People who have lost the right hand below the elbow need a powered prosthetic hand on a forearm socket: one that grips, pinches and points, with each finger and the thumb moving separately. Orthopaedic workshops sell, fit and service it, so a fitter must be able to take the hand off with ordinary tools. It is a premium product; cost comes after weight and reliability.

The wearer controls it with two muscle signals. The workshops' electrodes measure 27 × 18 × 9.5 mm and run on 7.4 V. The reference limb is 75 mm across the condyles, about 190 mm round at the electrodes, 65 mm further down, and ends 120 mm below the condyles. Sweat must not reach the electronics. The hand is not worn in water. A grip must hold without power. On charge, the arm must be dead.

The maker has machining, printing, moulding and electronics benches, and the usual suppliers of castings, sheet metal, springs, heat treatment and coatings.

| Need | Target |
|---|---|
| Volume | 300 a year |
| Mass, whole arm | 735 g |
| Condyles to open middle fingertip | at most 490 mm |
| Width over palm and fingers, thumb aside | at most 90 mm |
| Moving fingertip / thumb lifts | 0.45 / 1.1 kg |
| Finger closes / thumb crosses the palm, unloaded | 0.8 / 1.6 s |
| Power off, across a stretched finger, 50 mm from the knuckle | 50 N |
| Power off, on the thumb's pad | 40 N |
| Hook grip, fingers to socket | 300 N |
| Palm turns / holds a twist of | 160° / 3 Nm |
| Elbow bends freely | to 100° |
| One charge | 16 h with 500 grips |
| Charging | at most 8 h |

---

## What the loads ask of each joint

The hard cases come with the power off. I give the longest finger 34 mm from knuckle to middle joint and 44 mm beyond, and couple the two joints. I take the 50 N slightly further out than asked, 20 mm past the middle joint. It works on the knuckle through 34 + 20 mm, and again through about 20 mm by the coupling: 50 N × 74 mm = 3.7 Nm.

In a hook grip the handle lies on the links' rubber pads, under the inner segments. Each takes 75 N, with a lever of at most about 34 mm on its knuckle: 2.6 Nm. So 3.7 Nm sizes the finger drive. The thumb's pad lies about 63 mm from its bend axis, which is 12 mm from the swing axis: 40 N × 75 mm = 3 Nm.

## Where the motors go

| Choice | Taken | Weighed | Why it loses |
|---|---|---|---|
| Finger motors | in the palm, behind each knuckle | inside the finger | motor and gear stage are 52 mm long, the inner segment 34 mm |
| Holding a grip | worm | reversible gears | 3.7 Nm / 1280 leaves 2.9 mNm on a motor rated at 1.8 |
| Middle joint | link from the palm | its own motor | four more gearmotors add 76 g |
| Turning the palm | by hand, with a lock | a seventh drive | at least 19 g more in an arm short of mass |
| Hold on the limb | wings over the condyles, with a shoulder harness | wings alone | need no strapping on, but a heavy bag draws them off |

Six gearmotors remain: four behind the knuckles, one inside the thumb to bend it, one across the palm to swing it. Fingers 16 mm wide stand on a 19 mm pitch. The 3 mm between them takes one knuckle pin's head, 1 mm, and its neighbour's end, 1.75 mm. Battery and adapter board lie between limb and wrist, which keeps the forearm slim.

## One worm stage, two gearheads

All six drives share a single-start worm of module 0.7 and a 16-tooth wheel at 9 mm centres. Thread, shoulder and journals rub at radii that add up to about 6 mm, against 0.35 mm of lead a radian. The stage therefore locks down to a friction of 0.35 / 6 = 0.06. At a friction of 0.1, 37% of the work gets through.

| Axis | Needed | 80:1 head | 120:1 head |
|---|---|---|---|
| Finger | 4.4 N × 116 mm = 0.51 Nm; 70° in 0.8 s | **0.64 Nm, 0.71 s** | 0.96 Nm, 1.07 s |
| Thumb | 10.8 N × 80 mm = 0.86 Nm; 90° in 1.6 s | 0.64 Nm | **0.96 Nm, 1.4 s** |

The 116 mm is how far the fingertip travels for each radian of the knuckle near full closing, where the outer segment turns three times as fast as the knuckle.

At 3.7 Nm the teeth carry 3.7 Nm / 5.6 mm = 660 N. I estimate 650 MPa at the root of a single tooth, too much for bronze, so worm and wheel are both case-hardened steel. The wheel is throated: its teeth wrap the worm and touch along lines, where a plain helical wheel would touch in a point. Plain bronze bushes take the thrust: 660 N on 8.1 mm² is about 80 MPa.

## Fingers that fold when knocked

A link 34 mm long crosses from the palm side of the knuckle bracket to the back of the outer segment. While the knuckle turns 70°, the middle joint bends 91°.

The wheel runs free on the knuckle pin and presses on a hook in the finger. It can only push the finger shut, so a knock from the back folds the finger away, and only the springs' pull reaches the teeth. Two spiral springs keep the hook on the wheel and draw the finger open. They turn with the wheel, so the motor does not wind them up in a grip.

## Wrist and socket

A hollow spigot turns in two acetal bushes. A screw with a 2.5 mm point locks it in one of seven dimples, 30° apart. A twist of 3 Nm, taken at the middle of the dimple's depth, 6.85 mm from the axis, is 438 N, or 89 MPa of shear in the point.

The 300 N pull acts about 35 mm to the palm side of the wrist: 10.5 Nm. An aluminium sleeve, 33 mm across and 19.5 mm long, spreads it into the nylon neck at 6 × 10,500 / (33 × 19.5²) = 5 MPa.

The liner's bore is 75 mm across the condyles and closes to 66 mm above them. Slits let its wings spring over. O-rings round the electrodes are meant to keep sweat out of the socket.

## Materials and processes at 300 a year

| Pieces | Material | Process, and what it asks |
|---|---|---|
| Brackets, finger segments, links, chassis, thumb root and frame; wrist base | aluminium 7075-T6 | milled, the wrist base also turned; anodised; inside corners suit the cutters |
| Socket ring, neck sleeve, collar insert | aluminium 6061-T6 | turned, some milled; anodised |
| Worms, wheels | steel 16MnCr5 | turned, wheels milled tooth by tooth; case-hardened, ground |
| Worm bushes, pivot bushes, link sleeves | phosphor bronze | turned |
| Headed pins; middle pins | stainless 420; 303 | turned |
| Finger springs | spring steel | coiled soft, then hardened |
| Socket, liner, cradle, panel, collar, shells, thumb core and well | PA12 | powder-printed; no tool, and each socket differs |
| Fingertip caps, link pads, palm pad; thumb sleeve | nitrile rubber; silicone | moulded; shapes must leave the mould |
| Wrist bushes, knob; lock screw | acetal; brass | turned |
| Lens | acrylic | cut from sheet |
| Circuit boards | FR4 | assembled; all but the thumb's light board varnished |

Bought: 12 mm gearmotors with encoders, the battery pack, electrodes, the shoulder harness (not in the model yet), O-rings, ball plungers, button, charging jack, plugs, pins and screws.

## Current and leads

Six motors limited to 1 A draw 6 A. The 1300 mAh pack gives 7 × 1.3 = 9 A, through a 7 A fuse. The charging plug opens the power button's circuit, so drives and electrodes are dead while it is in. The harness runs through the 10 mm bore of the spigot. The leads of the thumb's motor and light lie in loops on the floor of its recess, since they cross both thumb axes.

## Building it and taking it apart

Each finger is built on its own bracket with its drive, then set on the chassis. The thumb follows as a unit, and then the screws. The chassis then goes onto the wrist base, which already sits in the socket. Hand board and shells follow, and the liner goes in last, with the electrodes, battery and adapter board on it. Each worm and wheel are lapped in together in their own housing.

To take the hand off, the fitter removes the knob and its screw and pulls three plugs under the back shell. Backing the collar off by quarter turns brings an 8.2 mm hole over each of the four wrist screws. The harness stays in the socket. Hexagon keys of 1.3 and 2 mm are all the tools this takes.

## Check against the brief

| Target | Verdict |
|---|---|
| 735 g | missed: estimated at about 830 g with an adult socket, before harness and release. The 95 g too many are the weight of five gearmotors: will the buyer take a heavier arm? |
| Length 490 mm | met: 268 + 171 = 439 mm |
| Width 90 mm | met: about 78 mm |
| 0.45 / 1.1 kg | met by calculation: 0.64 Nm / 116 mm = 5.5 N and 0.96 Nm / 80 mm = 12 N, before the digits' own weight and the friction in their joints, for which the 1 A limit leaves 1.8 times this rated torque |
| 0.8 / 1.6 s | to be tested at 7.4 V: 0.71 / 1.4 s at the motors' free speed, before starting and drag. Missed near the end of a charge: at 6.4 V a finger takes 0.71 × 7.4 / 6.4 = 0.82 s, so it needs a faster gearhead or a higher cut-off voltage |
| 50 N and 40 N, power off | to be tested; the tooth root decides |
| 300 N hook grip | to be tested: about 225 MPa estimated at the spigot's root, close to the yield of 6061-T6, so the wrist base is 7075-T6, which yields at about 500 MPa |
| 160°, 3 Nm | met: 180°, 89 MPa in the lock's point, where brass C360 shears at about 200 MPa |
| Elbow to 100° | to be tested on the wearer with the harness on; about 105° expected without it |
| 16 h, 500 grips | met by calculation: 16 × 35 + 500 × 0.5 = 810 of 1300 mAh |
| Charging 8 h | met: about 5 h at 0.3 A |
| Grip holds without power | to be tested: it needs a friction above 0.06 in the greased stage |
| Dead on charge | met: the plug opens the button's circuit |
| Sweat kept from the electronics | to be tested |
| Limb and electrodes | met as drawn: the bore is 75 mm across the condyles, 2π × 30.4 = 191 mm round at the electrodes and 121 mm deep below the condyles; two seats take the 27 × 18 × 9.5 mm electrodes, fed with 7.4 V |
| 300 a year | not shown: 6 × 300 = 1800 worm pairs to lap by hand; the bench hours have to be worked out |
| Cost | not costed |

Weak spots, all of them still open:
- **Hold on the limb.** Each wing springs over its condyle with only about 17 N. A heavy bag on a straight arm will draw the socket off long before the hand reaches 300 N. That can hurt someone, so the harness must take the pull; its straps and their anchorage have to be worked out, and add mass.
- **No release by hand.** If power fails in a grip, the wearer undoes the harness and draws the arm out of the liner. Below 6.4 V the hand will only open, which makes this rare. But a hand locked on someone's fingers can't wait for that: it needs a release that the other hand works without power. How it frees the digits has to be worked out, and it costs room and mass.
- **Lapping.** The life of the teeth depends on careful bench work; a procedure has to be written and proved by running lapped pairs under load.
- **Open joints.** The finger joints have no seals against grit and water. Either seals are added, or the buyer must agree to a cleaning interval.
- **Little finger.** Its metal blade has no rubber cap; a short one has to be drawn.

Both needs, a firm hold on the limb and a release by hand, are missed so far: the model that follows has neither the harness nor the release. The arm can't be released before they are made and tried, nor before the buyer has answered on its mass.

design.py (build123d, millimetres) builds the pieces and their assembly, and ends with product, the parts list, where each made piece names the folder of its shop programs. Its other words: bodies: what moves as one, the first standing still; joins: how the copies of a body hold; joints: a tree, each at 0 in the pose drawn; stops: copies that meet at the end of a range; loops: pins that close a linkage; couples: gears, screws, belts and cables; followers: pushed along until they touch; springs: their two ends; cables: drawn only; order: each copy with the way it comes from, and how far; show: about six seconds of the product at work; stands: false if it is held, hung or bolted down; mounted: what a wall, door or bench holds; yearly: how many are made in a year; spec: the ratings, loads, sizes and flows of such a product; drives: what moves each axis; tools: tool points with their payload; tolerances: datums, sizes and fits that matter, by piece. Part 1 of 4:

FILE: design.py
"""Bionic right hand on a forearm socket: five digits, ten joints, six worm drives.

z runs from the elbow to the fingertips, +x out of the back of the hand, -y out of the thumb side.
"""
import functools
import math
from bisect import bisect

from build123d import *


# ---------------------------------------------------------------- skeleton (from the collar's front face)
ARM_LENGTH = 304  # to the tips of the liner's wings
KNUCKLE_X = -9
FINGER_PITCH = 19
KNUCKLE_Z = (95.3, 96.8, 95.6, 93.6)  # index, middle, ring, little
FAN = 2  # between neighbouring fingers
OPEN_ANGLE = 25  # an open finger leans this far toward the palm
FINGER_POSE = (0, 0, 1.5, 1.5)  # closed from there
KNUCKLE_RANGE = 70
INNER_LENGTH = 34
TIP_LENGTHS = {"medium": 39, "long": 44, "short": 32}  # middle joint to the tip of the cap
FINGER_SIZES = ("medium", "long", "medium", "short")
SWING_AXIS = (-16, -14)
SWING_Z = 44  # level of the swing wheel
SWING_RANGE = 90
THUMB_Z = 33.7
THUMB_OFFSET = 12  # swing axis to bend axis
THUMB_ANGLE = 64  # from the forearm's axis
THUMB_LIMITS = (21, 76)
WRIST_RANGE = 90  # each way

# ---------------------------------------------------------------- worm stage, the same at all six drives
# Its frame: the wheel turns about y, the worm lies along z at x = CENTRES, the motor behind it at -z.
# The wheel is throated: its teeth wrap the worm and bear on it along lines across the face. Each pair is lapped in together, in its own housing.
MODULE = 0.7
TEETH = 16
PRESSURE_ANGLE = 14.5
BACKLASH = 0.025  # taken off worm and wheel alike
CENTRES = 9
WHEEL_D, WORM_D = MODULE * TEETH, 5.8
SHIFT = CENTRES - (WHEEL_D + WORM_D) / 2
WHEEL_TIP, WORM_TIP, WORM_ROOT = WHEEL_D / 2 + SHIFT + MODULE, WORM_D / 2 + MODULE, WORM_D / 2 - 1.2 * MODULE  # radii
WHEEL_FACE, WHEEL_CHAMFER = 4, 0.3
WHEEL_ROOT, THROAT_R, ROOT_ROUND = WHEEL_TIP - 2.25 * MODULE, 5, 0.25  # the floor of a gap: its radius in the middle, its arc round the worm, and the height of its corners
CORNER_SHARE = 0.35  # of the floor's width, for each corner
FOOT_RELIEF = 0.01  # each flank falls back toward its foot, clear of the worm's crest
WHEEL_PLAY = 0.05  # a side; it keeps the throat on the worm's axis
WHEEL_HUB_D, WHEEL_HUB, WHEEL_CORE = 5.6, 2.05, 2.9  # a finger's wheel: hubs for its springs, and its radius where it has no teeth
HUB_NOTCH = 1.5  # takes a spring's tang
DOG_FACE, LAST_TOOTH = 0.8, 9  # the ends of its teeth: a face this far over the finger's axis, and the gap behind this tooth
DOG_END, DOG_RELIEF = 5.1, 30  # from here on the face falls away by this angle, clear of the round in the hook's throat
HEEL_SHARE = 0.33  # of a pitch behind the last tooth: the face that meets the heel pin
HEEL_ANGLE = (LAST_TOOTH + HEEL_SHARE) * 360 / TEETH
WHEEL_FLAT = 3.2  # a thumb wheel bears on the root with a flat, this far from its axis
WORM_LEAD = math.pi * MODULE
WORM_ROOM, WORM_PLAY = 9, 0.05  # between the bushes
WORM_SHIM = (3, 6, 0.2)  # DIN 988, behind the front bush; picked from 0.1 to 0.3 to leave that play
WORM_THREAD, WORM_HUB_D = 7, 4.4
WORM_GAP = WORM_LEAD / 2 - (WORM_D - 2 * WORM_ROOT) * math.tan(math.radians(PRESSURE_ANGLE)) + BACKLASH  # at the root
JOURNAL_D, WORM_BUSH_D, WORM_BUSH_LENGTH = 3, 7.5, 2.5
WORM_BUSH_END = WORM_ROOM / 2 + WORM_BUSH_LENGTH
FRONT_BUSH_LENGTH = WORM_BUSH_LENGTH - WORM_SHIM[2]
REAR_FLANGE_D, REAR_FLANGE = 8.4, 0.7  # the motor clamps the rear bush by it against the floor of its thread's core hole
UNREAMED, UNREAMED_D = 0.5, 7.3  # the floor of the bore stays as drilled; the front bush is relieved there
WORM_TAIL, SHAFT_FLAT = 12, 1  # the rear journal ends in a flat, inside the gearhead's output
MOTOR_D, MOTOR_LENGTH = 12, 33
MOTOR_FACE = 10.5  # wheel axis to the housing's rear face
MOTOR_RIM, MOTOR_SHOULDER = WORM_BUSH_END + REAR_FLANGE, MOTOR_FACE + 0.2  # only the rim bears
MOTOR_THREAD, MOTOR_PITCH, MOTOR_THREAD_DEPTH, MOTOR_NOSE = 9, 0.5, 2.7, 2.5  # M9 x 0.5 on the gearhead's nose
OUTPUT_D = 5
MOTOR_RPM, MOTOR_TORQUE, MOTOR_PEAK = 21000, 0.0018, 0.0033  # free speed at 7.4 V; N m at the rated 0.55 A, and at the bridges' limit of 1 A
GEARHEAD, THUMB_GEARHEAD, GEARHEAD_EFFICIENCY, WORM_EFFICIENCY = 80, 120, 0.75, 0.37
HOUSING_HALF = 5.7
HOUSING_NOSE = 8.3
HOUSING_TOP = 14.3
HOUSING_FLOOR = 4
NOSE_ROUND, NOSE_TOP_ROUND = 2, 2.4
SLOT_HALF = 2.2
HUB_SIDE, HUB_LEDGE, HUB_ROOF = WHEEL_FACE / 2 + WHEEL_HUB + WHEEL_PLAY, 5.5, 4.95  # a finger's slot is wider and deeper round hubs and springs
WHEEL_ROOM, MESH_HALF, MESH_DEPTH = 7.8, 6.6, 7.1
THUMB_WINDOW_HALF = WHEEL_FACE / 2 + WHEEL_PLAY  # the thumb's frame centres its wheel, which has no hubs, by the rim
FINE_CORNER, CORNER, DEEP_CORNER = 0.8, 1.6, 4.1  # inside corners for cutters of 1.5, 3 and 8 mm

# ---------------------------------------------------------------- pivots; no pin carries torque
PIN_D, PIN_PLAY = 4, 0.03
PIN_NECK, PIN_TIGHT = 1.7, 0.025  # pressed into the cheek under its head
PIN_HEAD_D, PIN_HEAD = 7, 1
CLIP_GROOVE_D, CLIP_D, CLIP_T = 2.3, 6, 0.6  # DIN 6799
PIN_END, PIN_CHAMFER = 1, 0.2
PIN_SCREW, PIN_TAPPED, PIN_WASHER = 2.5, 5.4, (2.7, 6, 0.5)  # the thumb's pin ends in a cap screw and an ISO 7089 washer
BUSH_SEAT, BUSH_TIGHT, BUSH_LENGTH = 5.5, 0.03, HOUSING_HALF - HUB_SIDE  # flush with a bracket's ear: the wheel's hubs bear on the bushes' ends
BUSH_FLANGE_D, BUSH_FLANGE = 7, 0.3
EAR_R = 4.6
CHEEK_IN, FINGER_HALF = 6.05, 8
SLEEVE_D = 3
M2_CLEAR, M2_HEAD, BLIND_THREAD = 2.2, 4.48, 4.5
RIB_WIDTH, RIB_HEIGHT, RIB_LENGTH, RIB_PLAY = 4.4, 1.5, 13.6, 0.1
M3_CLEAR, M3_HEAD = 3.4, 6.72
HEAD_SUNK = 0.2

# ---------------------------------------------------------------- fingers: side views as (along, toward the back)
LINK_BASE = (-6.9, -6.1)  # link pin on the bracket
LINK_TOP = (-6.1, 4.3)  # link pin on the outer segment
LUG_R = 3.2
FOOT_END, FOOT_UNDER, FOOT_TOP = -26, -5, 1.8  # the bracket's foot
FOOT_SCREWS = (-15, -22)
LINK_ROOM_END, LINK_ROOM_FLOOR = -11, -2.8
BACK_ROUND = 5  # shoulders of brackets and segments
BRIDGE_ARC = (10.4, -25.8, 41)  # centre and radius of the inner segment's back
BRIDGE_UNDER, BRIDGE_START, BRIDGE_END = 10.5, 4.4, 24.3
WINDOW = ((6.2, 9.4, 2.3), (19, 9.5, 1.1))
WINDOW_DEPTH = 3.5
OUTER_ARC = (12.3, -70.9, 86)
BEAK = -9.2
BODY_FRONT = ((6.6, -2.5), (11.8, 10.6), (30, 14.4))  # the step that the cap ends on
BLADE_HALF, BLADE_UNDER, BLADE_SHORT, BLADE_ROUND = 5, 7, 2, 4
KEY_WIDTH, KEY_DEPTH, KEY_HEIGHT, KEY_START = 2.2, 0.5, 9.2, 16  # grooves that key the cap
TAIL_ROOF, TAIL_END = 10.6, 8.6  # slot for the link
LINK_T, LINK_EYE_R = 4.2, 2.8
PAD_HALF = 5.3
GLUE = 0.05
HOOK_TIP, HOOK_THROAT, HOOK_FRONT, HOOK_UNDER = 3.7, 7.4, 12.5, ((7.2, -2.7), -0.2)  # the wheel presses on this hook under the bridge
HOOK_ROUND = 2  # in both corners of its throat
HEEL_PIN_D, HEEL_PIN_TIGHT, HEEL_PIN_LENGTH, HEEL_PIN_R, HEEL_PIN_ANGLE = 2, 0.04, 12, 6.3, 164.8
HOMING = 1  # the wheel's heel meets its pin this far past open
# Two flat spiral springs hold a finger on its wheel's dog with 58 N mm, against 13 of its weight: it presses a key with 1.6 N.
# Folded right in by a knock, they bear 1290 MPa
SPRING_T, SPRING_WIDTH, SPRING_R, SPRING_PITCH, SPRING_COILS, SPRING_PRELOAD = 0.4, 1.8, 3.05, 0.5, 3, 65
SPRING_TANG, SPRING_HOOK_R, SPRING_LEG = 0.4, 0.55, 14.6

# ---------------------------------------------------------------- thumb: rows are (along, inner, outer, half width, fullness inside, outside)
THUMB_ROWS = ((5, -3, 19, 10.5, 2.3, 2.3), (16, -3.5, 19.3, 11, 2.3, 2.3), (36, -3, 19, 11, 2.3, 2.3), (54, -2, 18.2, 10.6, 2.3, 2.3),
              (63, -2.4, 17.4, 10.4, 2.4, 2.3), (72, 0.2, 14.8, 8.6, 2.3, 2.2), (79, 4, 12.6, 5.8, 2.1, 2.1))
THUMB_DOME = 4
THUMB_LINE = ((23, -5), (29, 4), (38, 10.2), (47, 10.6), (56, 8.2), (68, 5), (77, 7.4), (85, 10.5))
NAIL_AT, NAIL_EDGE, LINE_WIDTH, LINE_DEPTH = 77, 10.5, 0.8, 0.35
THUMB_SKIN, SLEEVE_STRETCH = 1.6, 0.15
SKIRT_START, SKIRT_END, SKIRT_UNDER, SKIRT_TOP, SKIRT_HALF = 6.2, 17.5, -3, 4.2, 7.6
FRAME_SCREWS, FRAME_SCREW_X, FRAME_UNDER = (9.2, 14.2), -0.1, -2.4
# The frame runs on under the motor as a spar. 40 N on the thumb's tip put 72 N on its end, and 8 N on each screw of the core
SPAR_END, SPAR_UNDER, SPAR_TOP, SPAR_ROUND, SPAR_HOLLOW, SPAR_PLAY = 44, 0.6, 5, 3, 6.5, 0.2
GREASE_SCREW = (4.9, 5)  # behind the bend axis, toward the back
SLEEVE_SCREW = (12.5, 9.3)  # along, half width of its seat
LIGHT_AT, LENS_SIZE, LENS_T, LENS_SEAT = 29.5, (10, 3.4), 2, 17
LIGHT_BOARD, LIGHT_T, LIGHT_ROOF = (15, 5), 0.8, 16.2
LIGHT_PADS, SOLDER_ROOM = (7.8, 1.05), (8.4, 4)  # the lead lies on two pads on top of the board, in a slot of the core that is then potted
LEAD_WAY = (13.5, 5.5)  # the motor's lead runs back here
ROOT_HUB_R, ROOT_BOSS_R, ROOT_UNDER, ROOT_WEB = 4.2, 6.6, -5.8, 4.3
ROOT_SEAT = SWING_Z - THUMB_Z - WHEEL_FACE / 2  # of the swing wheel
ROOT_TOP = ROOT_SEAT + WHEEL_FACE
TONGUE_UNDER, FLAT_TIGHT = -4, 0.02  # the root presses on both wheels' flats, which takes up the pins' play
TONGUE_END = THUMB_OFFSET - WHEEL_FLAT + FLAT_TIGHT
WALL_RELIEF_D = 4  # a round groove along the foot of the swing wheel's wall
WALL_RELIEF_Y = FLAT_TIGHT - WHEEL_FLAT + WALL_RELIEF_D / 2
SWING_OVERRUN = 2  # to the stop at each end
# The thumb bracket, in the swing stage's frame
SWING_HALF, SWING_FLOOR = 5.2, 4.2
SWING_EAR = WHEEL_FACE / 2 + BUSH_FLANGE + 0.05
SWING_ARM = THUMB_Z + ROOT_UNDER - SWING_Z - BUSH_FLANGE - 0.05
SWING_ARM_T, SWING_SPINE, SWING_FOOT_END, SWING_FOOT_TOP = 3, -7.2, -24, -6.6
SWING_RIB, SWING_THREAD = -15.5, 6.5
SWING_SCREWS = ((SWING_RIB, -13.5), (SWING_RIB, -20.5), (-9.8, -17))  # y, z

# ---------------------------------------------------------------- palm: rows are (z, palm, back, half width, fullness of palm, of back)
PALM_ROWS = ((-2, -26, 26, 26, 2, 2), (6, -27, 25.3, 26.3, 2, 2), (15, -27.7, 23.3, 28.7, 2.2, 2.1), (27, -27, 20.3, 33, 2.5, 2.3),
             (42, -24.7, 16.5, 36.3, 3, 2.6), (60, -22, 12.8, 37.6, 3.8, 3.2), (75, -20.6, 10, 37.6, 4.8, 4.1), (92, -20, 8.2, 36.8, 5, 4.6))
SHELL_WALL, SHELL_START, SEAM_GAP = 1.5, 1.1, 0.2
SEAM_LEAN = 4  # the seam leans toward the palm
DECK_Z, DECK_LEAN, DECK_ROUND = 84.2, (-2, -5), 2  # the shells' top, and its tilt about x and y
OPENING = ((3, -2), (11, 43.5), 9)  # thumb recess: inner corner, bottom and top, radius
BEAD_R = 1.8
BEAD_LINE = ((48, -76), (38, -71), (28, -70), (18, -73), (11.5, -85), (8.8, -104), (8.5, -130), (8.8, -155), (12, -173), (20, -181), (30, -183), (42, -181))  # z, angle
SCOOP_R, SCOOP_LEAN = 13.6, 19
RIDGE_LINE, RIDGE_WIDTH, RIDGE_HEIGHT, RIDGE_PITCH, RIDGES = ((4.4, 68.4), (7.6, 68.8), (11.4, 65.4)), 0.8, 0.5, 1.9, 3  # fine ribs above the hollow, seen like the pad's edge
PAD_T = 1.2
PAD_EDGE = ((34, 57), (22, 60), (15, 67), (7, 75), (-6.5, 66), (-15, 55), (-21.5, 41), (-24, 27), (-33, 21), (-50, 27))  # round the thumb's recess
WELL_WALL, WELL_T, WELL_TOP, WELL_FLOOR, WELL_SCREWS, LEAD_Z = -1.6, 1.3, 41.8, 1.7, ((-10.5, -8), (-10.5, -13.5)), 17.6
LEAD_SLOT = (3.6, 11)  # passes a JST SHR-06V plug, 2.8 x 8
# Chassis, posts and hand board
CHASSIS_X = KNUCKLE_X + FOOT_UNDER
SWING_SEAT = CHASSIS_X - SWING_AXIS[0]
CHASSIS_T, CHASSIS_THIN, CHASSIS_STEP = 4.5, 3, 56
CHASSIS_SCREWS = ((-4, 9), (7, 9))
PALM_SCREWS, PALM_INSERT_D, PALM_INSERT = ((0, 63), (17.8, 60), (14.5, 18.5)), 3, 3
BACK_POSTS = ((-18, 66), (18, 66))
BOARD_POSTS = ((0, 20.5), (14, 25.5))
POST_LENGTH, POST_AF, POST_STUD = 15, 3.5, 3
BOARD_T = 1.2
HAND_BOARD = (54, 22, 42, 23, 7)  # width, lower and upper edge, width and lower edge of its stem
FINGER_PLUGS, THUMB_PLUGS, LIGHT_PLUG = (-21.5, -8, 8, 21.5), (-21.8, 21.8), -13.8
HAND_PLUGS, ELECTRODE_PLUG, PLUG_ROW = (-7, 1.6), 8.6, 12

# ---------------------------------------------------------------- wrist
COLLAR_D, COLLAR_LENGTH, FLUTES, COLLAR_NOTCH = 54, 19, 24, -130
RING_THREAD, RING_THREAD_PITCH, RING_THREAD_END, INSERT_D = 42, 1, -6.5, 46
FLANGE_D, FLANGE_T = 40, 3
BLOCK_TOP, BLOCK_T, BLOCK_THREAD, BLOCK_DRILLED = 14, 11, 6.5, 8
SPIGOT_ROUND = 1  # under the flange; the bushes are chamfered for it
SPIGOT_D, SPIGOT_PLAY, SPIGOT_BORE = 15, 0.1, 10  # the bushes close in by 0.06 when they are pressed; a JST XHP-2 plug, 9.3 over its corners, passes the bore
WRIST_BUSH_D, WRIST_BUSH_LENGTH, WRIST_BUSH_FLANGE_D, WRIST_BUSH_FLANGE = 17, 4, 24, 1
RING_SLEEVE_D, RING_END = 27, -52
# The ring slides into a sleeve that is bonded in the socket's neck, and its screws seat in that sleeve. 300 N in a hook grip press on the nylon with 5 MPa
NECK_SLEEVE_D, NECK_SLEEVE_PLAY, NECK_END, NECK_GLUE = 33, 0.05, -26, 0.15
NECK_GROOVES, NECK_GROOVE = (-20, -23.5), (1.5, 0.5)  # they key the glue; width and depth
WAVE_GAP, WAVE_BORE, WAVE_D = 0.6, 15.8, 21.8
WRIST_CLIP_GROOVE_D, WRIST_CLIP_D, WRIST_CLIP_T = 12, 23, 1.3  # DIN 6799
WAVE_Z = RING_END - WRIST_BUSH_FLANGE - WAVE_GAP
SPIGOT_END = WAVE_Z - WRIST_CLIP_T - 2
STOP_R, STOP_ANGLE, STOP_SLOT, STOP_DEPTH = 16, 131, 3.5, 2.5
STOP_D, STOP_TIGHT, STOP_LENGTH, STOP_PROUD = 3, 0.03, 16, 3
WRIST_SCREW_Z, WRIST_SCREW_ANGLES, WRIST_SCREW_SUNK = -12.5, (45, 135, 225, 315), 0.35
ACCESS_D, ACCESS_DROP = 8.2, 0.4  # the collar rises 0.75 on its thread from the first screw to the last
KNOB_ANGLE, KNOB_Z, KNOB_SEAT, KNOB_GAP = -97, -43.5, 24.6, 0.7
KNOB_D, KNOB_TOP_D, KNOB_HEIGHT, KNOB_BORE, KNOB_BORE_DEPTH = 23, 18, 10, 6, 7
LOCK_THREAD, LOCK_PITCH, LOCK_THREAD_END = 5, 0.8, 10
DOG_D, DOG_LENGTH, DIMPLE_D, DIMPLE_DEPTH, WRIST_STEP = 2.5, 1.6, 2.6, 1.2, 30  # the lock screw's point enters one of a row of dimples; 3 N m shear it with 90 MPa
DOG_TAPER = 0.7  # it finds the dimple from 5 degrees off
# Two sprung balls in the ring click into the flange at each step, where the lock screw faces a dimple
DETENT_R, DETENT_ANGLES, DETENT_HOLE = 16.5, (STOP_ANGLE + 180 - WRIST_STEP, STOP_ANGLE + 180 + WRIST_STEP), 2.2
PLUNGER_D, PLUNGER_TIGHT, PLUNGER_LENGTH, PLUNGER_COLLAR, BALL_D, BALL_TRAVEL = 4, 0.04, 5, (4.6, 0.8), 3, 0.6

# ---------------------------------------------------------------- socket: (z, radius)
SOCKET_LENGTH = 232
SOCKET_LINE = ((-19, 22.6), (-32, 22.3), (-54, 23), (-73, 24.4), (-99, 27), (-127, 30), (-172, 36.6), (-205, 44.6), (-SOCKET_LENGTH, 48))
SOCKET_WALL = 2
RIM_KNEE, RIM_SLOPE, RIM_ROUND = -14, 45, 20  # from this y on, the rim runs forward, away from the bent upper arm
NECK_D = 41.8
KNOB_BOSS = ((KNOB_SEAT - KNOB_GAP, 11, 11), (23.2, 12, 11.3), (22.4, 14.5, 11.7), (20, 17, 12.8), (17, 17.5, 14.4), (14, 17.5, 16))  # from the axis, half length, half width
PANEL_AT, PANEL_LEAN = (-26.4, -60.5), 1.7
PANEL_SIZE, PANEL_R, PANEL_CROWN, PANEL_T = (55, 25), 9, 70, 7
PANEL_TABS = ((30.5, 6.2), (-30.5, 4.1))  # along, depth under the crown
BUTTON_X, BUTTON_D, BUTTON_THREAD, PORT_X, PORT_D, PORT_THREAD = 14, 12, 10, -4.5, 10, 8
BUTTON_PITCH, PORT_PITCH, BEZEL_DEPTH = 0.75, 1, 2
VENT_X, VENT_D, VENT_PITCH, VENT_WALL = -16, 1, 2.6, 1.5  # seven pinholes air the battery's room
NUT_SEAT, NUT_ROOM, NUT_T = 4, 9.2, 2  # behind the panel
PILOT_D, PILOT_DEPTH = 1.7, 5.8  # for 2.2 x 6.5 thread-forming screws
# Liner, electrodes, battery and adapter board
# The liner's bore is shaped to each wearer. Here: an adult forearm, 190 round at the electrodes and 75 across the condyles, which lie at z = -268.
# The wings close to 66 above them and carry the arm; each springs over its condyle with 17 N, at 20 MPa
LINER_LINE = ((-156, 16), (-169, 23.4), (-185, 27.3), (-203, 30.4), (-222, 33.7), (-246, 36.8), (-268, 37.5), (-282, 35.7), (-296, 33), (-ARM_LENGTH - 1, 34.6))
LINER_NOSE, LINER_WALL, EDGE_ROUND = -140, 2, 0.7
SLIT_END = -238  # slits part the wings from the tongue under the point of the elbow
TRIM = ((50, SLIT_END), (28, SLIT_END, 4), (12, 0.1 - ARM_LENGTH, 11), (-12, 0.1 - ARM_LENGTH, 11), (-17, -236, 40), (-33, -220, 6), (-50, -220))  # y, z: round the wings to the front edge
ELBOW_TONGUE = (13, -274, 11)  # half width, end, corner radius
RIM_FLANGE, RIM_LIP, RIM_PLAY = 1.6, 8.5, 0.3
RIM_SCREW_ANGLES, RIM_SCREW_Z = (45, 135, 225, 315), (-224, -204)  # the screws at the back and at the front
RIM_CLEAR, RIM_SEAT_D, RIM_SEAT_DEPTH, RIM_PILOT_D, RIM_PILOT_DEPTH = 3.7, 7.2, 0.3, 2.8, 10.2  # for 3.5 x 9.5 thread-forming screws
RIM_BOSS_D, RIM_RIB_T, RIM_RIB_END = 8, 3, -178  # each boss stands on the cup, in a rib that steadies the socket
ELECTRODE_SIZE, ELECTRODE_R, ELECTRODE_AT, ELECTRODE_LEAN = (27, 18, 9.5), 4, (29.1, -203), 10
ELECTRODE_EAR, ELECTRODE_EAR_Z, ELECTRODE_PILOT = 17.5, 7.6, 4.3  # for 2.2 x 5 screws
SEAL_CORD, SEAL_GAP, SEAL_ROOM, SEAL_WALL = 1.5, 1.15, 2.1, 1.8  # an O-ring round each electrode keeps sweat from battery and board
BATTERY_SIZE, BATTERY_X = (12.5, 30, 68), 7.7
CRADLE_WALL, CRADLE_BASE, CRADLE_FOOT, CRADLE_BARB = 1.5, 5.5, 2, 1.05
CRADLE_SCREWS = ((-3.7, -6), (-3.7, 6))
ADAPTER_SIZE, ADAPTER_AT = (40, 35), (-5.5, -98)
ADAPTER_HOLES = ((-16.5, -13), (1.5, 13))
CHARGER_SIZE, CHARGER_AT, CHARGER_LANDS = (23, 14, 0.8), (-2, -10), (19, 10)  # soldered flat under the adapter board, on four lands at this pitch


# ================================================================ places
def sin(a):
    return math.sin(math.radians(a))


def cos(a):
    return math.cos(math.radians(a))


def turned(p, angle):
    """A side-view point after the finger has closed by this angle."""
    return (p[0] * cos(angle) + p[1] * sin(angle), p[1] * cos(angle) - p[0] * sin(angle))


LINK_LENGTH = math.dist(LINK_BASE, turned((INNER_LENGTH + LINK_TOP[0], LINK_TOP[1]), OPEN_ANGLE))


def linkage(closed):
    """The crossed four-bar: the bend of the middle joint and the lean of the link, with the knuckle closed so far."""
    base = turned(LINK_BASE, -OPEN_ANGLE - closed)
    far, arm = math.dist(base, (INNER_LENGTH, 0)), math.hypot(*LINK_TOP)
    to_base = math.degrees(math.atan2(base[1], base[0] - INNER_LENGTH)) % 360
    spread = math.degrees(math.acos((far**2 + arm**2 - LINK_LENGTH**2) / (2 * far * arm)))
    bend = math.degrees(math.atan2(LINK_TOP[1], LINK_TOP[0])) - to_base + spread
    top = turned(LINK_TOP, bend)
    return bend, OPEN_ANGLE + closed - math.degrees(math.atan2(top[1] - base[1], INNER_LENGTH + top[0] - base[0]))


def side(p, y=0):
    return Pos(p[1], y, p[0])


def bent(angle):
    return Rot(0, -angle, 0)


TO_NEAR, TO_FAR = Rot(90, 0, 0), Rot(-90, 0, 0)  # a piece's +z toward -y, +y
TO_PALM, TO_BACK = Rot(0, -90, 0), Rot(0, 90, 0)  # toward -x, +x
FLIPPED = Rot(180, 0, 0)

# All in the wrist's frame
KNUCKLES = [Pos(KNUCKLE_X, (i - 1.5) * FINGER_PITCH, z) * Rot((1.5 - i) * FAN, 0, 0) for i, z in enumerate(KNUCKLE_Z)]
INNERS = [k * bent(OPEN_ANGLE + a) for k, a in zip(KNUCKLES, FINGER_POSE)]
OUTERS = [k * Pos(0, 0, INNER_LENGTH) * bent(linkage(a)[0]) for k, a in zip(INNERS, FINGER_POSE)]
LINKS = [k * side(LINK_BASE) * bent(linkage(a)[1]) for k, a in zip(KNUCKLES, FINGER_POSE)]
SWING = Pos(*SWING_AXIS, SWING_Z) * TO_NEAR
ROOT = Pos(*SWING_AXIS, THUMB_Z) * Rot(0, 0, -90)
THUMB_PIVOT = ROOT * Pos(THUMB_OFFSET, 0, 0)
THUMB = THUMB_PIVOT * bent(-THUMB_ANGLE)
STAGES = [*KNUCKLES, THUMB * FLIPPED, SWING]
WHEEL_ANGLES = [*(OPEN_ANGLE + a for a in FINGER_POSE), -THUMB_ANGLE, 0]
DECK = Pos(KNUCKLE_X, 0, DECK_Z) * Rot(*DECK_LEAN, 0)
SEAM = bent(SEAM_LEAN) * TO_BACK
PAD_VIEW = Plane((0, 0, 0), x_dir=(1, -1, 0), z_dir=(-1, -1, 0))
STOP = Pos(STOP_R * cos(STOP_ANGLE), STOP_R * sin(STOP_ANGLE))
KNOB = Rot(0, 0, KNOB_ANGLE) * Pos(0, 0, KNOB_Z) * TO_BACK
DIMPLES = [Rot(0, 0, a) * KNOB * Pos(0, 0, (SPIGOT_D - SPIGOT_PLAY) / 2) for a in range(-WRIST_RANGE, WRIST_RANGE + 1, WRIST_STEP)]
PANEL = Pos(PANEL_AT[0], 0, PANEL_AT[1]) * bent(90 - PANEL_LEAN)
ELECTRODES = [Rot(0, 0, a) * Pos(ELECTRODE_AT[0], 0, ELECTRODE_AT[1]) * bent(ELECTRODE_LEAN - 90) for a in (0, 180)]
WRIST_SCREWS = [Rot(0, 0, a) * Pos(NECK_SLEEVE_D / 2 - WRIST_SCREW_SUNK, 0, WRIST_SCREW_Z) * TO_BACK for a in WRIST_SCREW_ANGLES]
PLUNGERS = [Rot(0, 0, a) * Pos(DETENT_R, 0, -WRIST_BUSH_FLANGE) for a in DETENT_ANGLES]
DETENTS = [Rot(0, 0, a) * Pos(DETENT_R, 0) for a in range(DETENT_ANGLES[0] - WRIST_RANGE, DETENT_ANGLES[1] + WRIST_RANGE + 1, WRIST_STEP)]
BOARD = Location(Plane((CHASSIS_X + POST_LENGTH, 0, 0), x_dir=(0, 1, 0), z_dir=(1, 0, 0)))
ADAPTER = Pos(ADAPTER_AT[0], 0, ADAPTER_AT[1]) * TO_PALM
ON_BASE = (Align.CENTER, Align.CENTER, Align.MIN)
HANGING = (Align.CENTER, Align.CENTER, Align.MAX)


# ================================================================ sketching aids
def belt(*wheels):
    """The face inside a belt that runs anticlockwise round wheels (x, y, radius); it passes inside those of negative radius."""
    runs = []
    for (x0, y0, r0), (x1, y1, r1) in zip(wheels, wheels[1:] + wheels[:1]):
        way = math.atan2(y1 - y0, x1 - x0) - math.asin((r1 - r0) / math.hypot(x1 - x0, y1 - y0))
        out = Vector(math.sin(way), -math.cos(way))
        runs.append((Vector(x0, y0) + out * r0, Vector(x1, y1) + out * r1))
    edges = []
    for (start, end), (onward, _), wheel in zip(runs, runs[1:] + runs[:1], wheels[1:] + wheels[:1]):
        edges.append(Edge.make_line(start, end))
        if wheel[2]:
            edges.append(Edge.make_tangent_arc(end, end - start, onward))
    return Face(Wire(edges))


def outline(*corners):
    """The face inside an anticlockwise polygon of corners (x, y) or (x, y, radius)."""
    wheels = []
    for a, b, c in zip(corners[-1:] + corners[:-1], corners, corners[1:] + corners[:1]):
        here, radius = Vector(*b[:2]), b[2] if len(b) > 2 else 0
        back, on = (Vector(*a[:2]) - here).normalized(), (Vector(*c[:2]) - here).normalized()
        centre = here + (back + on) * (radius / on.cross(back).length)
        wheels.append((centre.X, centre.Y, math.copysign(radius, on.cross(back).Z)))
    return belt(*wheels)


def prism(face, plane, start, end):
    """A face laid on a plane and drawn out along its normal."""
    return Solid.extrude(plane.offset(start) * face, plane.z_dir * (end - start))


def lathed(*corners):
    """An anticlockwise outline of (radius, z) turned about z."""
    return Solid.revolve(Plane.XZ * outline(*corners), 360, Axis.Z)


def keyhole(diameter, flat):
    """A circle with one flat, toward +x."""
    half = math.sqrt(diameter**2 / 4 - flat**2)
    return Face(Wire([Edge.make_three_point_arc((flat, half), (-diameter / 2, 0), (flat, -half)), Edge.make_line((flat, -half), (flat, half))]))


def countersink(head, hole, depth):
    """A hole that goes down from z = 0 with a 90 degree mouth."""
    return lathed((0, -depth), (hole / 2, -depth), (hole / 2, (hole - head) / 2), (head / 2, 0), (head / 2, 3), (0, 3))


def blind_m2(depth):
    """A tapped hole that goes down from z = 0, drilled three pitches deeper than its thread."""
    return lathed((0, -depth - 1.5), (0.8, -depth - 1.2), (0.8, -depth), (1, -depth), (1, 0), (0, 0))


def arched(arc, half, radius):
    """A bar whose back follows an arc (along, height, radius) and has round shoulders."""
    along, height, big = arc
    section = outline((big - 35, -half), (big, -half, radius), (big, half, radius), (big - 35, half))
    return side((along, height)) * bent(-50) * Solid.revolve(section, 100, Axis((0, 0, 0), (0, -1, 0)))


def between(rows, z):
    """The row at z, on curves that pass through the given rows and never overshoot them."""
    rates = [[(v - u) / (b[0] - a[0]) for u, v in zip(a, b)] for a, b in zip(rows, rows[1:])]
    slopes = [rates[0], *([2 * p * q / (p + q) if p * q > 0 else 0 for p, q in zip(a, b)] for a, b in zip(rates, rates[1:])), rates[-1]]
    k = min(max(bisect([r[0] for r in rows], z) - 1, 0), len(rows) - 2)
    h = rows[k + 1][0] - rows[k][0]
    t = (z - rows[k][0]) / h
    return [(1 + 2 * t) * (1 - t) ** 2 * a + t * (1 - t) ** 2 * h * p + t * t * (3 - 2 * t) * b + t * t * (t - 1) * h * q
            for a, b, p, q in zip(rows[k], rows[k + 1], slopes[k], slopes[k + 1])]


def on_row(row, angle):
    """The point of a row's outline at this angle from +x."""
    z, x0, x1, half, n0, n1 = row
    n = n1 if cos(angle) > 0 else n0
    reach = (abs(cos(angle)) ** n + abs(sin(angle)) ** n) ** (-1 / n)
    return Vector((x0 + x1) / 2 + (x1 - x0) / 2 * reach * cos(angle), half * reach * sin(angle), z)


@functools.cache
def body(rows, wall=0.0, dome=0.0, count=10):
    """A smooth solid along z through rows, less a wall; a dome of that height closes its upper end."""
    first, last = rows[0][0], rows[-1][0]
    laid = []
    for i in range(count):
        z = first + (last - first) * i / (count - 1)
        row, ahead = between(rows, z), between(rows, z + 0.1)
        thick = [wall * math.hypot(1, (ahead[k] - row[k]) / 0.1) for k in (1, 2, 3)]
        laid.append((z, row[1] + thick[0], row[2] - thick[1], row[3] - thick[2], *row[4:]))
    z, x0, x1, half, *fullness = laid[-1]
    for share in (0.8, 0.55, 0.3, 0.08) if dome else ():
        middle, reach = (x0 + x1) / 2, (x1 - x0) / 2 * share
        laid.append((z + (dome - wall) * (1 - share**2.4), middle - reach, middle + reach, half * share, *fullness))
    rings = [Edge.make_spline([on_row(r, 22.5 + 15 * k) for k in range(24)], periodic=True, parameters=list(range(25))) for r in laid]
    return Solid.make_loft([Wire([ring]) for ring in rings])


# ================================================================ worm stage
def worm_bore():
    """The bushes' seat, the rear bush's shoulder and the motor's thread, cut from behind."""
    seat, reamed, core, tapped = WORM_BUSH_D / 2, WORM_BUSH_END - UNREAMED, (MOTOR_THREAD - MOTOR_PITCH) / 2, MOTOR_THREAD_DEPTH - MOTOR_FACE
    return Pos(CENTRES, 0, 0) * lathed(
        (0, -MOTOR_FACE), (MOTOR_THREAD / 2, -MOTOR_FACE), (MOTOR_THREAD / 2, tapped), (core, tapped), (core, -WORM_BUSH_END), (seat, -WORM_BUSH_END),
        (seat, reamed), (UNREAMED_D / 2, reamed), (UNREAMED_D / 2, WORM_BUSH_END), (0, WORM_BUSH_END))


def rib_groove():
    """Room for a rib of the chassis in a foot that stands on x = 0 and ends at z = 0."""
    half, end = (RIB_WIDTH + RIB_PLAY) / 2, RIB_LENGTH + 0.4
    return prism(outline((-half, -1), (half, -1), (half, end, CORNER), (-half, end, CORNER)), Plane.YZ, 0, RIB_HEIGHT + 0.1)


def mesh_window(half=SLOT_HALF):
    """Where the wheel reaches into the worm's bore."""
    return prism(outline(*((y * half, z * MESH_HALF, CORNER) for y, z in ((-1, -1), (1, -1), (1, 1), (-1, 1)))), Plane.YZ, 0, MESH_DEPTH)


def worm_housing(profile, window_half=SLOT_HALF):
    """A forked housing with this side view: round back, rounded nose, wheel slot, bush seats and worm bore."""
    with BuildPart() as housing:
        add(prism(profile, Plane.ZX, -HOUSING_HALF, HOUSING_HALF))
        end_view = outline((-15, -HOUSING_HALF), (HOUSING_TOP, -HOUSING_HALF, BACK_ROUND), (HOUSING_TOP, HOUSING_HALF, BACK_ROUND), (-15, HOUSING_HALF))
        add(prism(end_view, Plane.XY, -30, 15), mode=Mode.INTERSECT)
        plan = outline((-HOUSING_HALF, -30), (HOUSING_HALF, -30), (HOUSING_HALF, HOUSING_NOSE, NOSE_ROUND), (-HOUSING_HALF, HOUSING_NOSE, NOSE_ROUND))
        add(prism(plan, Plane.YZ, -15, 20), mode=Mode.INTERSECT)
        slot = outline((-SLOT_HALF, -WHEEL_ROOM, CORNER), (SLOT_HALF, -WHEEL_ROOM, CORNER), (SLOT_HALF, 12), (-SLOT_HALF, 12))
        add(prism(slot, Plane.YZ, -15, HOUSING_FLOOR), mode=Mode.SUBTRACT)
        add([mesh_window(window_half), worm_bore()], mode=Mode.SUBTRACT)
        with Locations(TO_NEAR):
            Cylinder(BUSH_SEAT / 2, 2 * HOUSING_HALF, mode=Mode.SUBTRACT)
    return housing.part


def housing_back():
    """The upper part of a housing's side view, from the ear over the nose to the motor's face."""
    return ((0, 0, EAR_R), (HOUSING_NOSE - 0.5, HOUSING_FLOOR - 0.2, 0.5), (HOUSING_NOSE - NOSE_TOP_ROUND, HOUSING_TOP - NOSE_TOP_ROUND, NOSE_TOP_ROUND),
            (-MOTOR_FACE, HOUSING_TOP, 0), (-MOTOR_FACE - CORNER, FOOT_TOP + CORNER, -CORNER))


def journal_line(end, stock=0.0):
    """Radius and distance from the worm's middle along a journal, from its end over the thrust shoulder to the thread."""
    r, shoulder = (JOURNAL_D - PIN_PLAY) / 2 + stock, (WORM_ROOM - WORM_PLAY) / 2 + stock
    return ((r - 0.3 - stock, end), (r, end - 0.3 - stock), (r, shoulder), (WORM_HUB_D / 2, shoulder), (WORM_HUB_D / 2, WORM_THREAD / 2), (WORM_TIP, WORM_THREAD / 2))


WORM_NOSE = WORM_BUSH_END - 0.3


def make_worm():
    tip, root = WORM_TIP, WORM_ROOT
    mouth = WORM_GAP / 2 + (tip + 0.1 - root) * math.tan(math.radians(PRESSURE_ANGLE))
    with BuildPart() as worm:
        add(lathed((0, -WORM_TAIL), *((r, -z) for r, z in journal_line(WORM_TAIL)), *journal_line(WORM_NOSE)[::-1], (0, WORM_NOSE)))
        gap = Plane.XZ * outline((root, -WORM_GAP / 2), (tip + 0.1, -mouth), (tip + 0.1, mouth), (root, WORM_GAP / 2))
        one_turn = Solid.sweep(gap, Edge.make_helix(WORM_LEAD, WORM_LEAD, root), is_frenet=True)
        for k in range(-3, 3):  # a right-hand thread whose gap faces the wheel at z = 0
            add(Pos(0, 0, k * WORM_LEAD) * Rot(0, 0, 180) * one_turn, mode=Mode.SUBTRACT)
        with Locations((SHAFT_FLAT - PIN_PLAY / 2, 0, -MOTOR_RIM)):
            Box(JOURNAL_D, JOURNAL_D, WORM_TAIL, align=(Align.MIN, Align.CENTER, Align.MAX), mode=Mode.SUBTRACT)
    return worm.part


def worm_bush_line():
    """Radius and z along a worm's front bush, from its relieved back to its thrust face."""
    seat, back = (WORM_BUSH_D - PIN_PLAY) / 2, UNREAMED_D / 2 - 0.1
    return ((back, FRONT_BUSH_LENGTH), (back, FRONT_BUSH_LENGTH - UNREAMED), (seat, FRONT_BUSH_LENGTH - UNREAMED - 0.2), (seat, 0))


def make_worm_bush():
    with BuildPart() as bush:
        add(lathed((JOURNAL_D / 2, 0), *worm_bush_line()[::-1], (JOURNAL_D / 2, FRONT_BUSH_LENGTH)))
    return bush.part


def rear_bush_line():
    """Radius and z along a worm's rear bush, from its thrust face to the back of its flange."""
    seat = (WORM_BUSH_D - PIN_PLAY) / 2
    return ((seat - 0.3, 0), (seat, 0.3), (seat, WORM_BUSH_LENGTH), (REAR_FLANGE_D / 2, WORM_BUSH_LENGTH), (REAR_FLANGE_D / 2, WORM_BUSH_LENGTH + REAR_FLANGE))


def make_rear_worm_bush():
    with BuildPart() as bush:
        add(lathed((JOURNAL_D / 2, 0), *rear_bush_line(), (JOURNAL_D / 2, WORM_BUSH_LENGTH + REAR_FLANGE)))
    return bush.part


def throat(z):
    """The wheel's root radius at z across the face: it follows the worm."""
    return WHEEL_ROOT + THROAT_R - math.sqrt(THROAT_R**2 - z**2)


def flank(radius, z, hand):
    """A point on one flank of the gap on +x: the furthest that the worm's thread reaches round this circle of the wheel as both turn."""
    def reach(angle):
        depth = CENTRES - radius * math.cos(angle)
        half_thread = WORM_LEAD / 4 + BACKLASH / 2 - (math.hypot(depth, z) - WORM_D / 2) * math.tan(math.radians(PRESSURE_ANGLE))
        helix = hand * WORM_LEAD * math.atan2(z, depth) / math.tau
        return angle + (half_thread + helix - radius * math.sin(angle)) / (WHEEL_D / 2)

    in_mesh = math.acos(throat(z) / radius)
    relief = FOOT_RELIEF * max(0, 2 - (radius - throat(z)) / ROOT_ROUND) ** 2
    return Vector(radius, 0, z).rotate(Axis.Z, hand * math.degrees(max(reach(in_mesh * k / 100) for k in range(-100, 101)) + relief / radius))


def gap_section(z):
    """The gap on +x, at z across the face: two flanks that run out past the rim, and a floor with round corners."""
    floor, foot = throat(z), throat(z) + ROOT_ROUND
    shares = [(k / 7) ** 1.5 for k in range(8)]
    flanks = [Edge.make_spline([flank(foot + (WHEEL_TIP + 0.05 - foot) * s, z, hand) for s in shares], parameters=shares) for hand in (-1, 1)]
    feet = [edge @ 0 for edge in flanks]
    ends = [(a + (b - a) * CORNER_SHARE - Vector(0, 0, z)).normalized() * floor + Vector(0, 0, z) for a, b in (feet, feet[::-1])]
    corners = [Edge.make_tangent_arc(edge @ 0, -(edge % 0), end) for edge, end in zip(flanks, ends)]
    return Wire([flanks[0], corners[0], Edge.make_line(*ends), corners[1], flanks[1], Edge.make_three_point_arc(flanks[1] @ 1, (WHEEL_TIP + 0.5, 0, z), flanks[0] @ 1)])


def wheel_line(radius, half):
    """Radius and z over a wheel's rim or hubs, from one chamfered end to the other."""
    return ((0, -half), (radius - WHEEL_CHAMFER, -half), (radius, WHEEL_CHAMFER - half), (radius, half - WHEEL_CHAMFER), (radius - WHEEL_CHAMFER, half), (0, half))


@functools.cache
def toothed_blank():
    """A whole throated wheel, with a tooth on +x."""
    gap = Solid.make_loft([gap_section((WHEEL_FACE + 0.1) * k / 8) for k in range(-4, 5)])
    with BuildPart() as blank:
        add(lathed(*wheel_line(WHEEL_TIP, WHEEL_FACE / 2)))
        with PolarLocations(0, TEETH, 180 / TEETH):
            add(gap, mode=Mode.SUBTRACT)
    return blank.part

def wheel_sector():
    """What stays of a finger's wheel (x toward the back, y along the finger): from the heel round the teeth to the dog's face, and a core."""
    out, heel = WHEEL_D, Rot(0, 0, -HEEL_ANGLE)
    tip, corner = ((heel * Pos(*p)).position for p in ((0, out), (FINE_CORNER, math.sqrt(WHEEL_CORE**2 + 2 * WHEEL_CORE * FINE_CORNER))))
    return belt((tip.X, tip.Y, 0), (out, -out, 0), (out, out, 0), (DOG_FACE + (out - DOG_END) * math.tan(math.radians(DOG_RELIEF)), out, 0), (DOG_FACE, DOG_END, 0),
                (DOG_FACE - FINE_CORNER, WHEEL_CORE + FINE_CORNER + 0.02, -FINE_CORNER), (0, 0, WHEEL_CORE), (corner.X * 1.005, corner.Y * 1.005, -FINE_CORNER))


# A hub's notch faces the worm when the finger is open; the spring's tang hooks over its forward edge
NOTCH = Rot(0, 0, -OPEN_ANGLE) * Pos(0, -0.2 - HUB_NOTCH / 2)


def make_worm_wheel():
    """Turns freely on the knuckle pin. Its dog presses the finger shut and its springs draw it open; the empty half is the room in which a knocked finger folds away from it."""
    with BuildPart() as wheel:
        add(toothed_blank())
        add(prism(wheel_sector(), Plane.XY, -WHEEL_FACE, WHEEL_FACE), mode=Mode.INTERSECT)
        add(lathed(*wheel_line(WHEEL_HUB_D / 2, WHEEL_FACE / 2 + WHEEL_HUB)))
        Hole(PIN_D / 2)
        with Locations(*(NOTCH * Pos(WHEEL_HUB_D / 2, 0, way * (WHEEL_FACE + WHEEL_HUB) / 2) for way in (-1, 1))):
            Box(WHEEL_HUB_D, HUB_NOTCH, WHEEL_HUB, mode=Mode.SUBTRACT)
    return wheel.part


def make_thumb_wheel():
    with BuildPart() as wheel:
        add(toothed_blank())
        with Locations((-WHEEL_FLAT, 0, 0)):
            Box(WHEEL_D, 2 * WHEEL_D, 2 * WHEEL_FACE, align=(Align.MAX, Align.CENTER, Align.CENTER), mode=Mode.SUBTRACT)
        Hole(PIN_D / 2)
    return wheel.part


SWING_PIN_GRIP = SWING_HALF - SWING_ARM + SWING_ARM_T


def pin_line(grip, pressed, clipped):
    """Radius and z along a headed pin, from its end to the rim of its head."""
    r, neck, groove = (PIN_D - PIN_PLAY) / 2, (PIN_D + PIN_TIGHT) / 2, -grip - 0.05
    end = groove - CLIP_T - 0.1 - PIN_END if clipped else groove
    for_clip = ((r, end + PIN_END), (CLIP_GROOVE_D / 2, end + PIN_END), (CLIP_GROOVE_D / 2, groove), (r, groove)) if clipped else ()
    under_head = ((r, -PIN_NECK - 0.2), (neck, -PIN_NECK), (neck, 0)) if pressed else ((r, 0),)
    return ((r - PIN_CHAMFER, end), (r, end + PIN_CHAMFER), *for_clip, *under_head, (PIN_HEAD_D / 2, 0), (PIN_HEAD_D / 2, 0.3))


def headed_pin(grip, pressed, clipped):
    """A domed pin with a groove for an E-clip, or else tapped for a screw."""
    line = pin_line(grip, pressed, clipped)
    with BuildPart() as pin:
        with BuildSketch(Plane.XZ):
            with BuildLine():
                Polyline((0, PIN_HEAD), (0, line[0][1]), *line)
                TangentArc((0, PIN_HEAD), line[-1], tangent=(1, 0))
            make_face()
        revolve(axis=Axis.Z)
        if not clipped:
            core = 0.41 * PIN_SCREW
            add(Pos(0, 0, line[0][1]) * lathed((0, 0), (PIN_SCREW / 2, 0), (PIN_SCREW / 2, PIN_TAPPED), (core, PIN_TAPPED), (core, PIN_TAPPED + 1.2), (0, PIN_TAPPED + 1.6)), mode=Mode.SUBTRACT)
    return pin.part


def make_knuckle_pin():
    return headed_pin(2 * FINGER_HALF, pressed=True, clipped=True)


def make_thumb_pin():
    return headed_pin(2 * FINGER_HALF, pressed=True, clipped=False)


def make_swing_pin():
    return headed_pin(SWING_PIN_GRIP, pressed=False, clipped=True)


def pivot_bush_line():
    """Radius and z along a bush, from its lead-in to the rim of its flange."""
    seat = (BUSH_SEAT + BUSH_TIGHT) / 2
    return ((seat - 0.2, -BUSH_LENGTH), (seat, 0.3 - BUSH_LENGTH), (seat, 0), (BUSH_FLANGE_D / 2, 0))


def make_pivot_bush():
    with BuildPart() as bush:
        add(lathed((PIN_D / 2, -BUSH_LENGTH), *pivot_bush_line(), (BUSH_FLANGE_D / 2, BUSH_FLANGE), (PIN_D / 2, BUSH_FLANGE)))
    return bush.part


# ================================================================ fingers
def link_screw_hole():
    """Countersunk in the near lug, tapped M2 in the far one."""
    near = Pos(0, -HOUSING_HALF, 0) * TO_NEAR
    return [near * countersink(M2_HEAD + 2 * HEAD_SUNK, M2_CLEAR, HOUSING_HALF), TO_FAR * Solid.make_cylinder(1, HOUSING_HALF)]


HEEL_PIN = turned((HEEL_PIN_R, 0), HEEL_PIN_ANGLE)
FOOT_RIB = Pos(FOOT_UNDER, 0, FOOT_END)


def make_knuckle_bracket():
    profile = belt(*housing_back(), (FOOT_END, FOOT_TOP, 0), (FOOT_END, FOOT_UNDER, 0), (-11.8, FOOT_UNDER - CORNER, -CORNER),
                   (*LINK_BASE, LUG_R), (-1.9, -6.2, -CORNER))
    with BuildPart() as bracket:
        add(worm_housing(profile))
        hub_room = outline((-HUB_SIDE, -HUB_LEDGE, CORNER), (HUB_SIDE, -HUB_LEDGE, CORNER), (HUB_SIDE, 12), (-HUB_SIDE, 12))
        add([prism(hub_room, Plane.YZ, -15, HUB_ROOF), FOOT_RIB * rib_groove()], mode=Mode.SUBTRACT)
        with Locations(side(HEEL_PIN) * TO_NEAR):
            Cylinder(HEEL_PIN_D / 2, 2 * HOUSING_HALF, mode=Mode.SUBTRACT)
        link_room = outline((-SLOT_HALF, LINK_ROOM_END, CORNER), (SLOT_HALF, LINK_ROOM_END, CORNER), (SLOT_HALF, 0), (-SLOT_HALF, 0))
        add(prism(link_room, Plane.YZ, -15, LINK_ROOM_FLOOR), mode=Mode.SUBTRACT)
        add([side(LINK_BASE) * hole for hole in link_screw_hole()], mode=Mode.SUBTRACT)
        with Locations(*(Pos(0, 0, z) * TO_BACK for z in FOOT_SCREWS)):
            Cylinder(1, 12, mode=Mode.SUBTRACT)
    return bracket.part


def make_inner_segment():
    profile = belt((0, 0, EAR_R), (11.2, -2, -5.4), (18.3, -8.3, -12), (INNER_LENGTH, 0, EAR_R), (BRIDGE_END + CORNER, 10.3, -CORNER),
                   (BRIDGE_END, 18, 0), (1.6, 18, 0), (-2.8, 7.6, -3.4))
    with BuildPart() as segment:
        add(prism(profile, Plane.ZX, -FINGER_HALF, FINGER_HALF))
        add(arched(BRIDGE_ARC, FINGER_HALF, BACK_ROUND), mode=Mode.INTERSECT)
        for y in (-FINGER_HALF, FINGER_HALF - WINDOW_DEPTH):
            add(prism(belt(*WINDOW), Plane.ZX, y, y + WINDOW_DEPTH), mode=Mode.SUBTRACT)
        with Locations((BRIDGE_UNDER, 0, 0)):  # the channel between the cheeks
            Box(20, 2 * CHEEK_IN, 100, align=(Align.MAX, Align.CENTER, Align.CENTER), mode=Mode.SUBTRACT)
        with Locations((0, 0, BRIDGE_START)):  # this edge stops the open finger on the bracket's nose
            Box(40, 2 * CHEEK_IN, 20, align=HANGING, mode=Mode.SUBTRACT)
        (knee, under), front = HOOK_UNDER
        hook = outline((HOOK_TIP, under), (knee, under, 3), (HOOK_FRONT, front), (HOOK_FRONT, BRIDGE_UNDER), (HOOK_THROAT, BRIDGE_UNDER), (HOOK_THROAT, DOG_FACE), (HOOK_TIP, DOG_FACE))
        add(prism(hook, Plane.ZX, -WHEEL_FACE / 2, WHEEL_FACE / 2))
        fillet(segment.edges().filter_by(Axis.Y).filter_by_position(Axis.Z, HOOK_THROAT - 0.01, HOOK_THROAT + 0.01), HOOK_ROUND)
        with Locations(TO_NEAR):
            Cylinder(PIN_D / 2, 2 * FINGER_HALF, mode=Mode.SUBTRACT)
        with Locations(Pos(0, -FINGER_HALF, INNER_LENGTH) * TO_NEAR, Pos(0, FINGER_HALF, INNER_LENGTH) * TO_FAR):
            add(countersink(M2_HEAD + 2 * HEAD_SUNK, M2_CLEAR, 3), mode=Mode.SUBTRACT)
    return segment.part


def cap_room(gap=0.0):
    """The side view of all that lies ahead of the outer segment's step."""
    (s0, d0), (s1, d1), (s2, d2) = BODY_FRONT
    return outline((s0 - 1 + gap, d0 - 2.5), (60, d0 - 2.5), (60, d2 + 6), (s2 + gap, d2 - gap), (s1 + gap, d1 - gap, 3.5))


def blade_plan(size, grown=0.0):
    end, half = TIP_LENGTHS[size] - BLADE_SHORT + grown, BLADE_HALF + grown
    return outline((-half, 0), (half, 0), (half, end, BLADE_ROUND + grown), (-half, end, BLADE_ROUND + grown))


def key_grooves(size, grown=0.0):
    radius, half = KEY_WIDTH / 2 - grown, BLADE_HALF + grown
    key = belt((KEY_START, KEY_HEIGHT, radius), (TIP_LENGTHS[size] - 10, KEY_HEIGHT, radius))
    return [prism(key, Plane.ZX, -half, KEY_DEPTH - half), prism(key, Plane.ZX, half - KEY_DEPTH, half)]


def outer_segment(size):
    (s0, d0), end = BODY_FRONT[0], TIP_LENGTHS[size] - BLADE_SHORT
    profile = belt((0, 0, EAR_R), (s0 - 1.2, d0 + 1.1, 1.5), (12.6, BLADE_UNDER - 3, -3), (end + 1, BLADE_UNDER, 0), (end + 1, 18, 0), (BEAK, 18, 0),
                   (BEAK + 2, 10.1, 2), (*LINK_TOP, LUG_R - 0.2))
    cheek_room = belt((0, 0, EAR_R + 0.25), (BEAK - 5, 11.5, 0), (BEAK - 5, -10, 0), (3, -10, 0))
    with BuildPart() as segment:
        add(prism(profile, Plane.ZX, -FINGER_HALF, FINGER_HALF))
        add(arched(OUTER_ARC, FINGER_HALF, BACK_ROUND), mode=Mode.INTERSECT)
        add(prism(cap_room(), Plane.ZX, -9, 9) - prism(blade_plan(size), Plane.YZ, -10, 25), mode=Mode.SUBTRACT)
        add(key_grooves(size), mode=Mode.SUBTRACT)
        add([prism(cheek_room, Plane.ZX, -9, -HOUSING_HALF), prism(cheek_room, Plane.ZX, HOUSING_HALF, 9)], mode=Mode.SUBTRACT)
        slot = outline((-SLOT_HALF, -15), (SLOT_HALF, -15), (SLOT_HALF, TAIL_END, CORNER), (-SLOT_HALF, TAIL_END, CORNER))
        add(prism(slot, Plane.YZ, -10, TAIL_ROOF), mode=Mode.SUBTRACT)
        with Locations(TO_NEAR):
            Cylinder(BUSH_SEAT / 2, 2 * FINGER_HALF, mode=Mode.SUBTRACT)
        add([side(LINK_TOP) * hole for hole in link_screw_hole()], mode=Mode.SUBTRACT)
    return segment.part


def make_outer_segment():
    return outer_segment("medium")


def make_long_outer_segment():
    return outer_segment("long")


def make_short_outer_segment():
    return outer_segment("short")


def cap_skin(size):
    """A fingertip cap before its pocket is cut: a recess in each flank, and a tread."""
    tip = TIP_LENGTHS[size]
    drop = (tip - TIP_LENGTHS["medium"]) / 5
    rows = ((5, 0.3, 14, 7.8, 2.8, 3.4), (19, -0.2, 14, 7.7, 2.6, 3.2), (tip - 10, 0.8, 12.7 - drop, 7.3, 2.5, 3.2), (tip - 3.5, 2.8, 11.4 - drop, 6.3, 2.4, 3))
    with BuildPart() as cap:
        add(body(rows, dome=3.5, count=7))
        add(prism(cap_room(0.25), Plane.ZX, -10, 10), mode=Mode.INTERSECT)
        recess = belt((18.5, 7.2, 1.9), (tip - 10, 6.6, 1.9))
        add([prism(recess, Plane.ZX, -10, -6.3), prism(recess, Plane.ZX, 6.3, 10)], mode=Mode.SUBTRACT)
        with Locations(*(side((s, between(rows, s)[1] - 0.05)) * TO_NEAR for s in range(tip - 16, tip - 5, 3))):
            Cylinder(0.6, 20, mode=Mode.SUBTRACT)
    return cap.part


def cap_pocket(size):
    """Room for the blade, with the ribs that key into its grooves."""
    with BuildPart() as pocket:
        add(prism(blade_plan(size, GLUE), Plane.YZ, BLADE_UNDER - GLUE, 40))
        root = outline((0, 3), (9, 3), (13.5, BLADE_UNDER - GLUE), (0, BLADE_UNDER - GLUE))
        add(prism(root, Plane.ZX, -BLADE_HALF - GLUE, BLADE_HALF + GLUE))
        add(key_grooves(size, GLUE), mode=Mode.SUBTRACT)
    return pocket.part


def fingertip_cap(size):
    with BuildPart() as cap:
        add(cap_skin(size))
        add(cap_pocket(size), mode=Mode.SUBTRACT)
    return cap.part


def make_fingertip_cap():
    return fingertip_cap("medium")


def make_long_fingertip_cap():
    return fingertip_cap("long")


def link_outline(grown=0.0):
    """The link's side view: it dips under the worm wheel, and passes over the middle pin when the finger is closed."""
    return belt((0, 0, LINK_EYE_R + grown), (8, 4.6, 8 + grown), (LINK_LENGTH - 5.2, -5.5, grown - 3.9), (LINK_LENGTH, 0, LINK_EYE_R + grown),
                (LINK_LENGTH - 3.6, 3.7, grown - 2), (6.5, 6.65, grown - 6.4))


def make_link():
    with BuildPart() as link:
        with BuildSketch(Plane.ZX):
            add(link_outline())
            with Locations((0, 0), (LINK_LENGTH, 0)):
                Circle(SLEEVE_D / 2, mode=Mode.SUBTRACT)
        extrude(amount=LINK_T / 2, both=True)
    return link.part


def pad_groove():
    """Room for the link in its pad, open toward the back, where it widens to pass the finger's hook."""
    above = lambda x: outline((0, x), (LINK_LENGTH, x), (LINK_LENGTH, 20), (0, 20))
    return prism(link_outline(GLUE) + above(-1), Plane.ZX, -LINK_T / 2 - GLUE, LINK_T / 2 + GLUE) + prism(above(-0.1), Plane.ZX, -LINK_T / 2 - 0.4, LINK_T / 2 + 0.4)
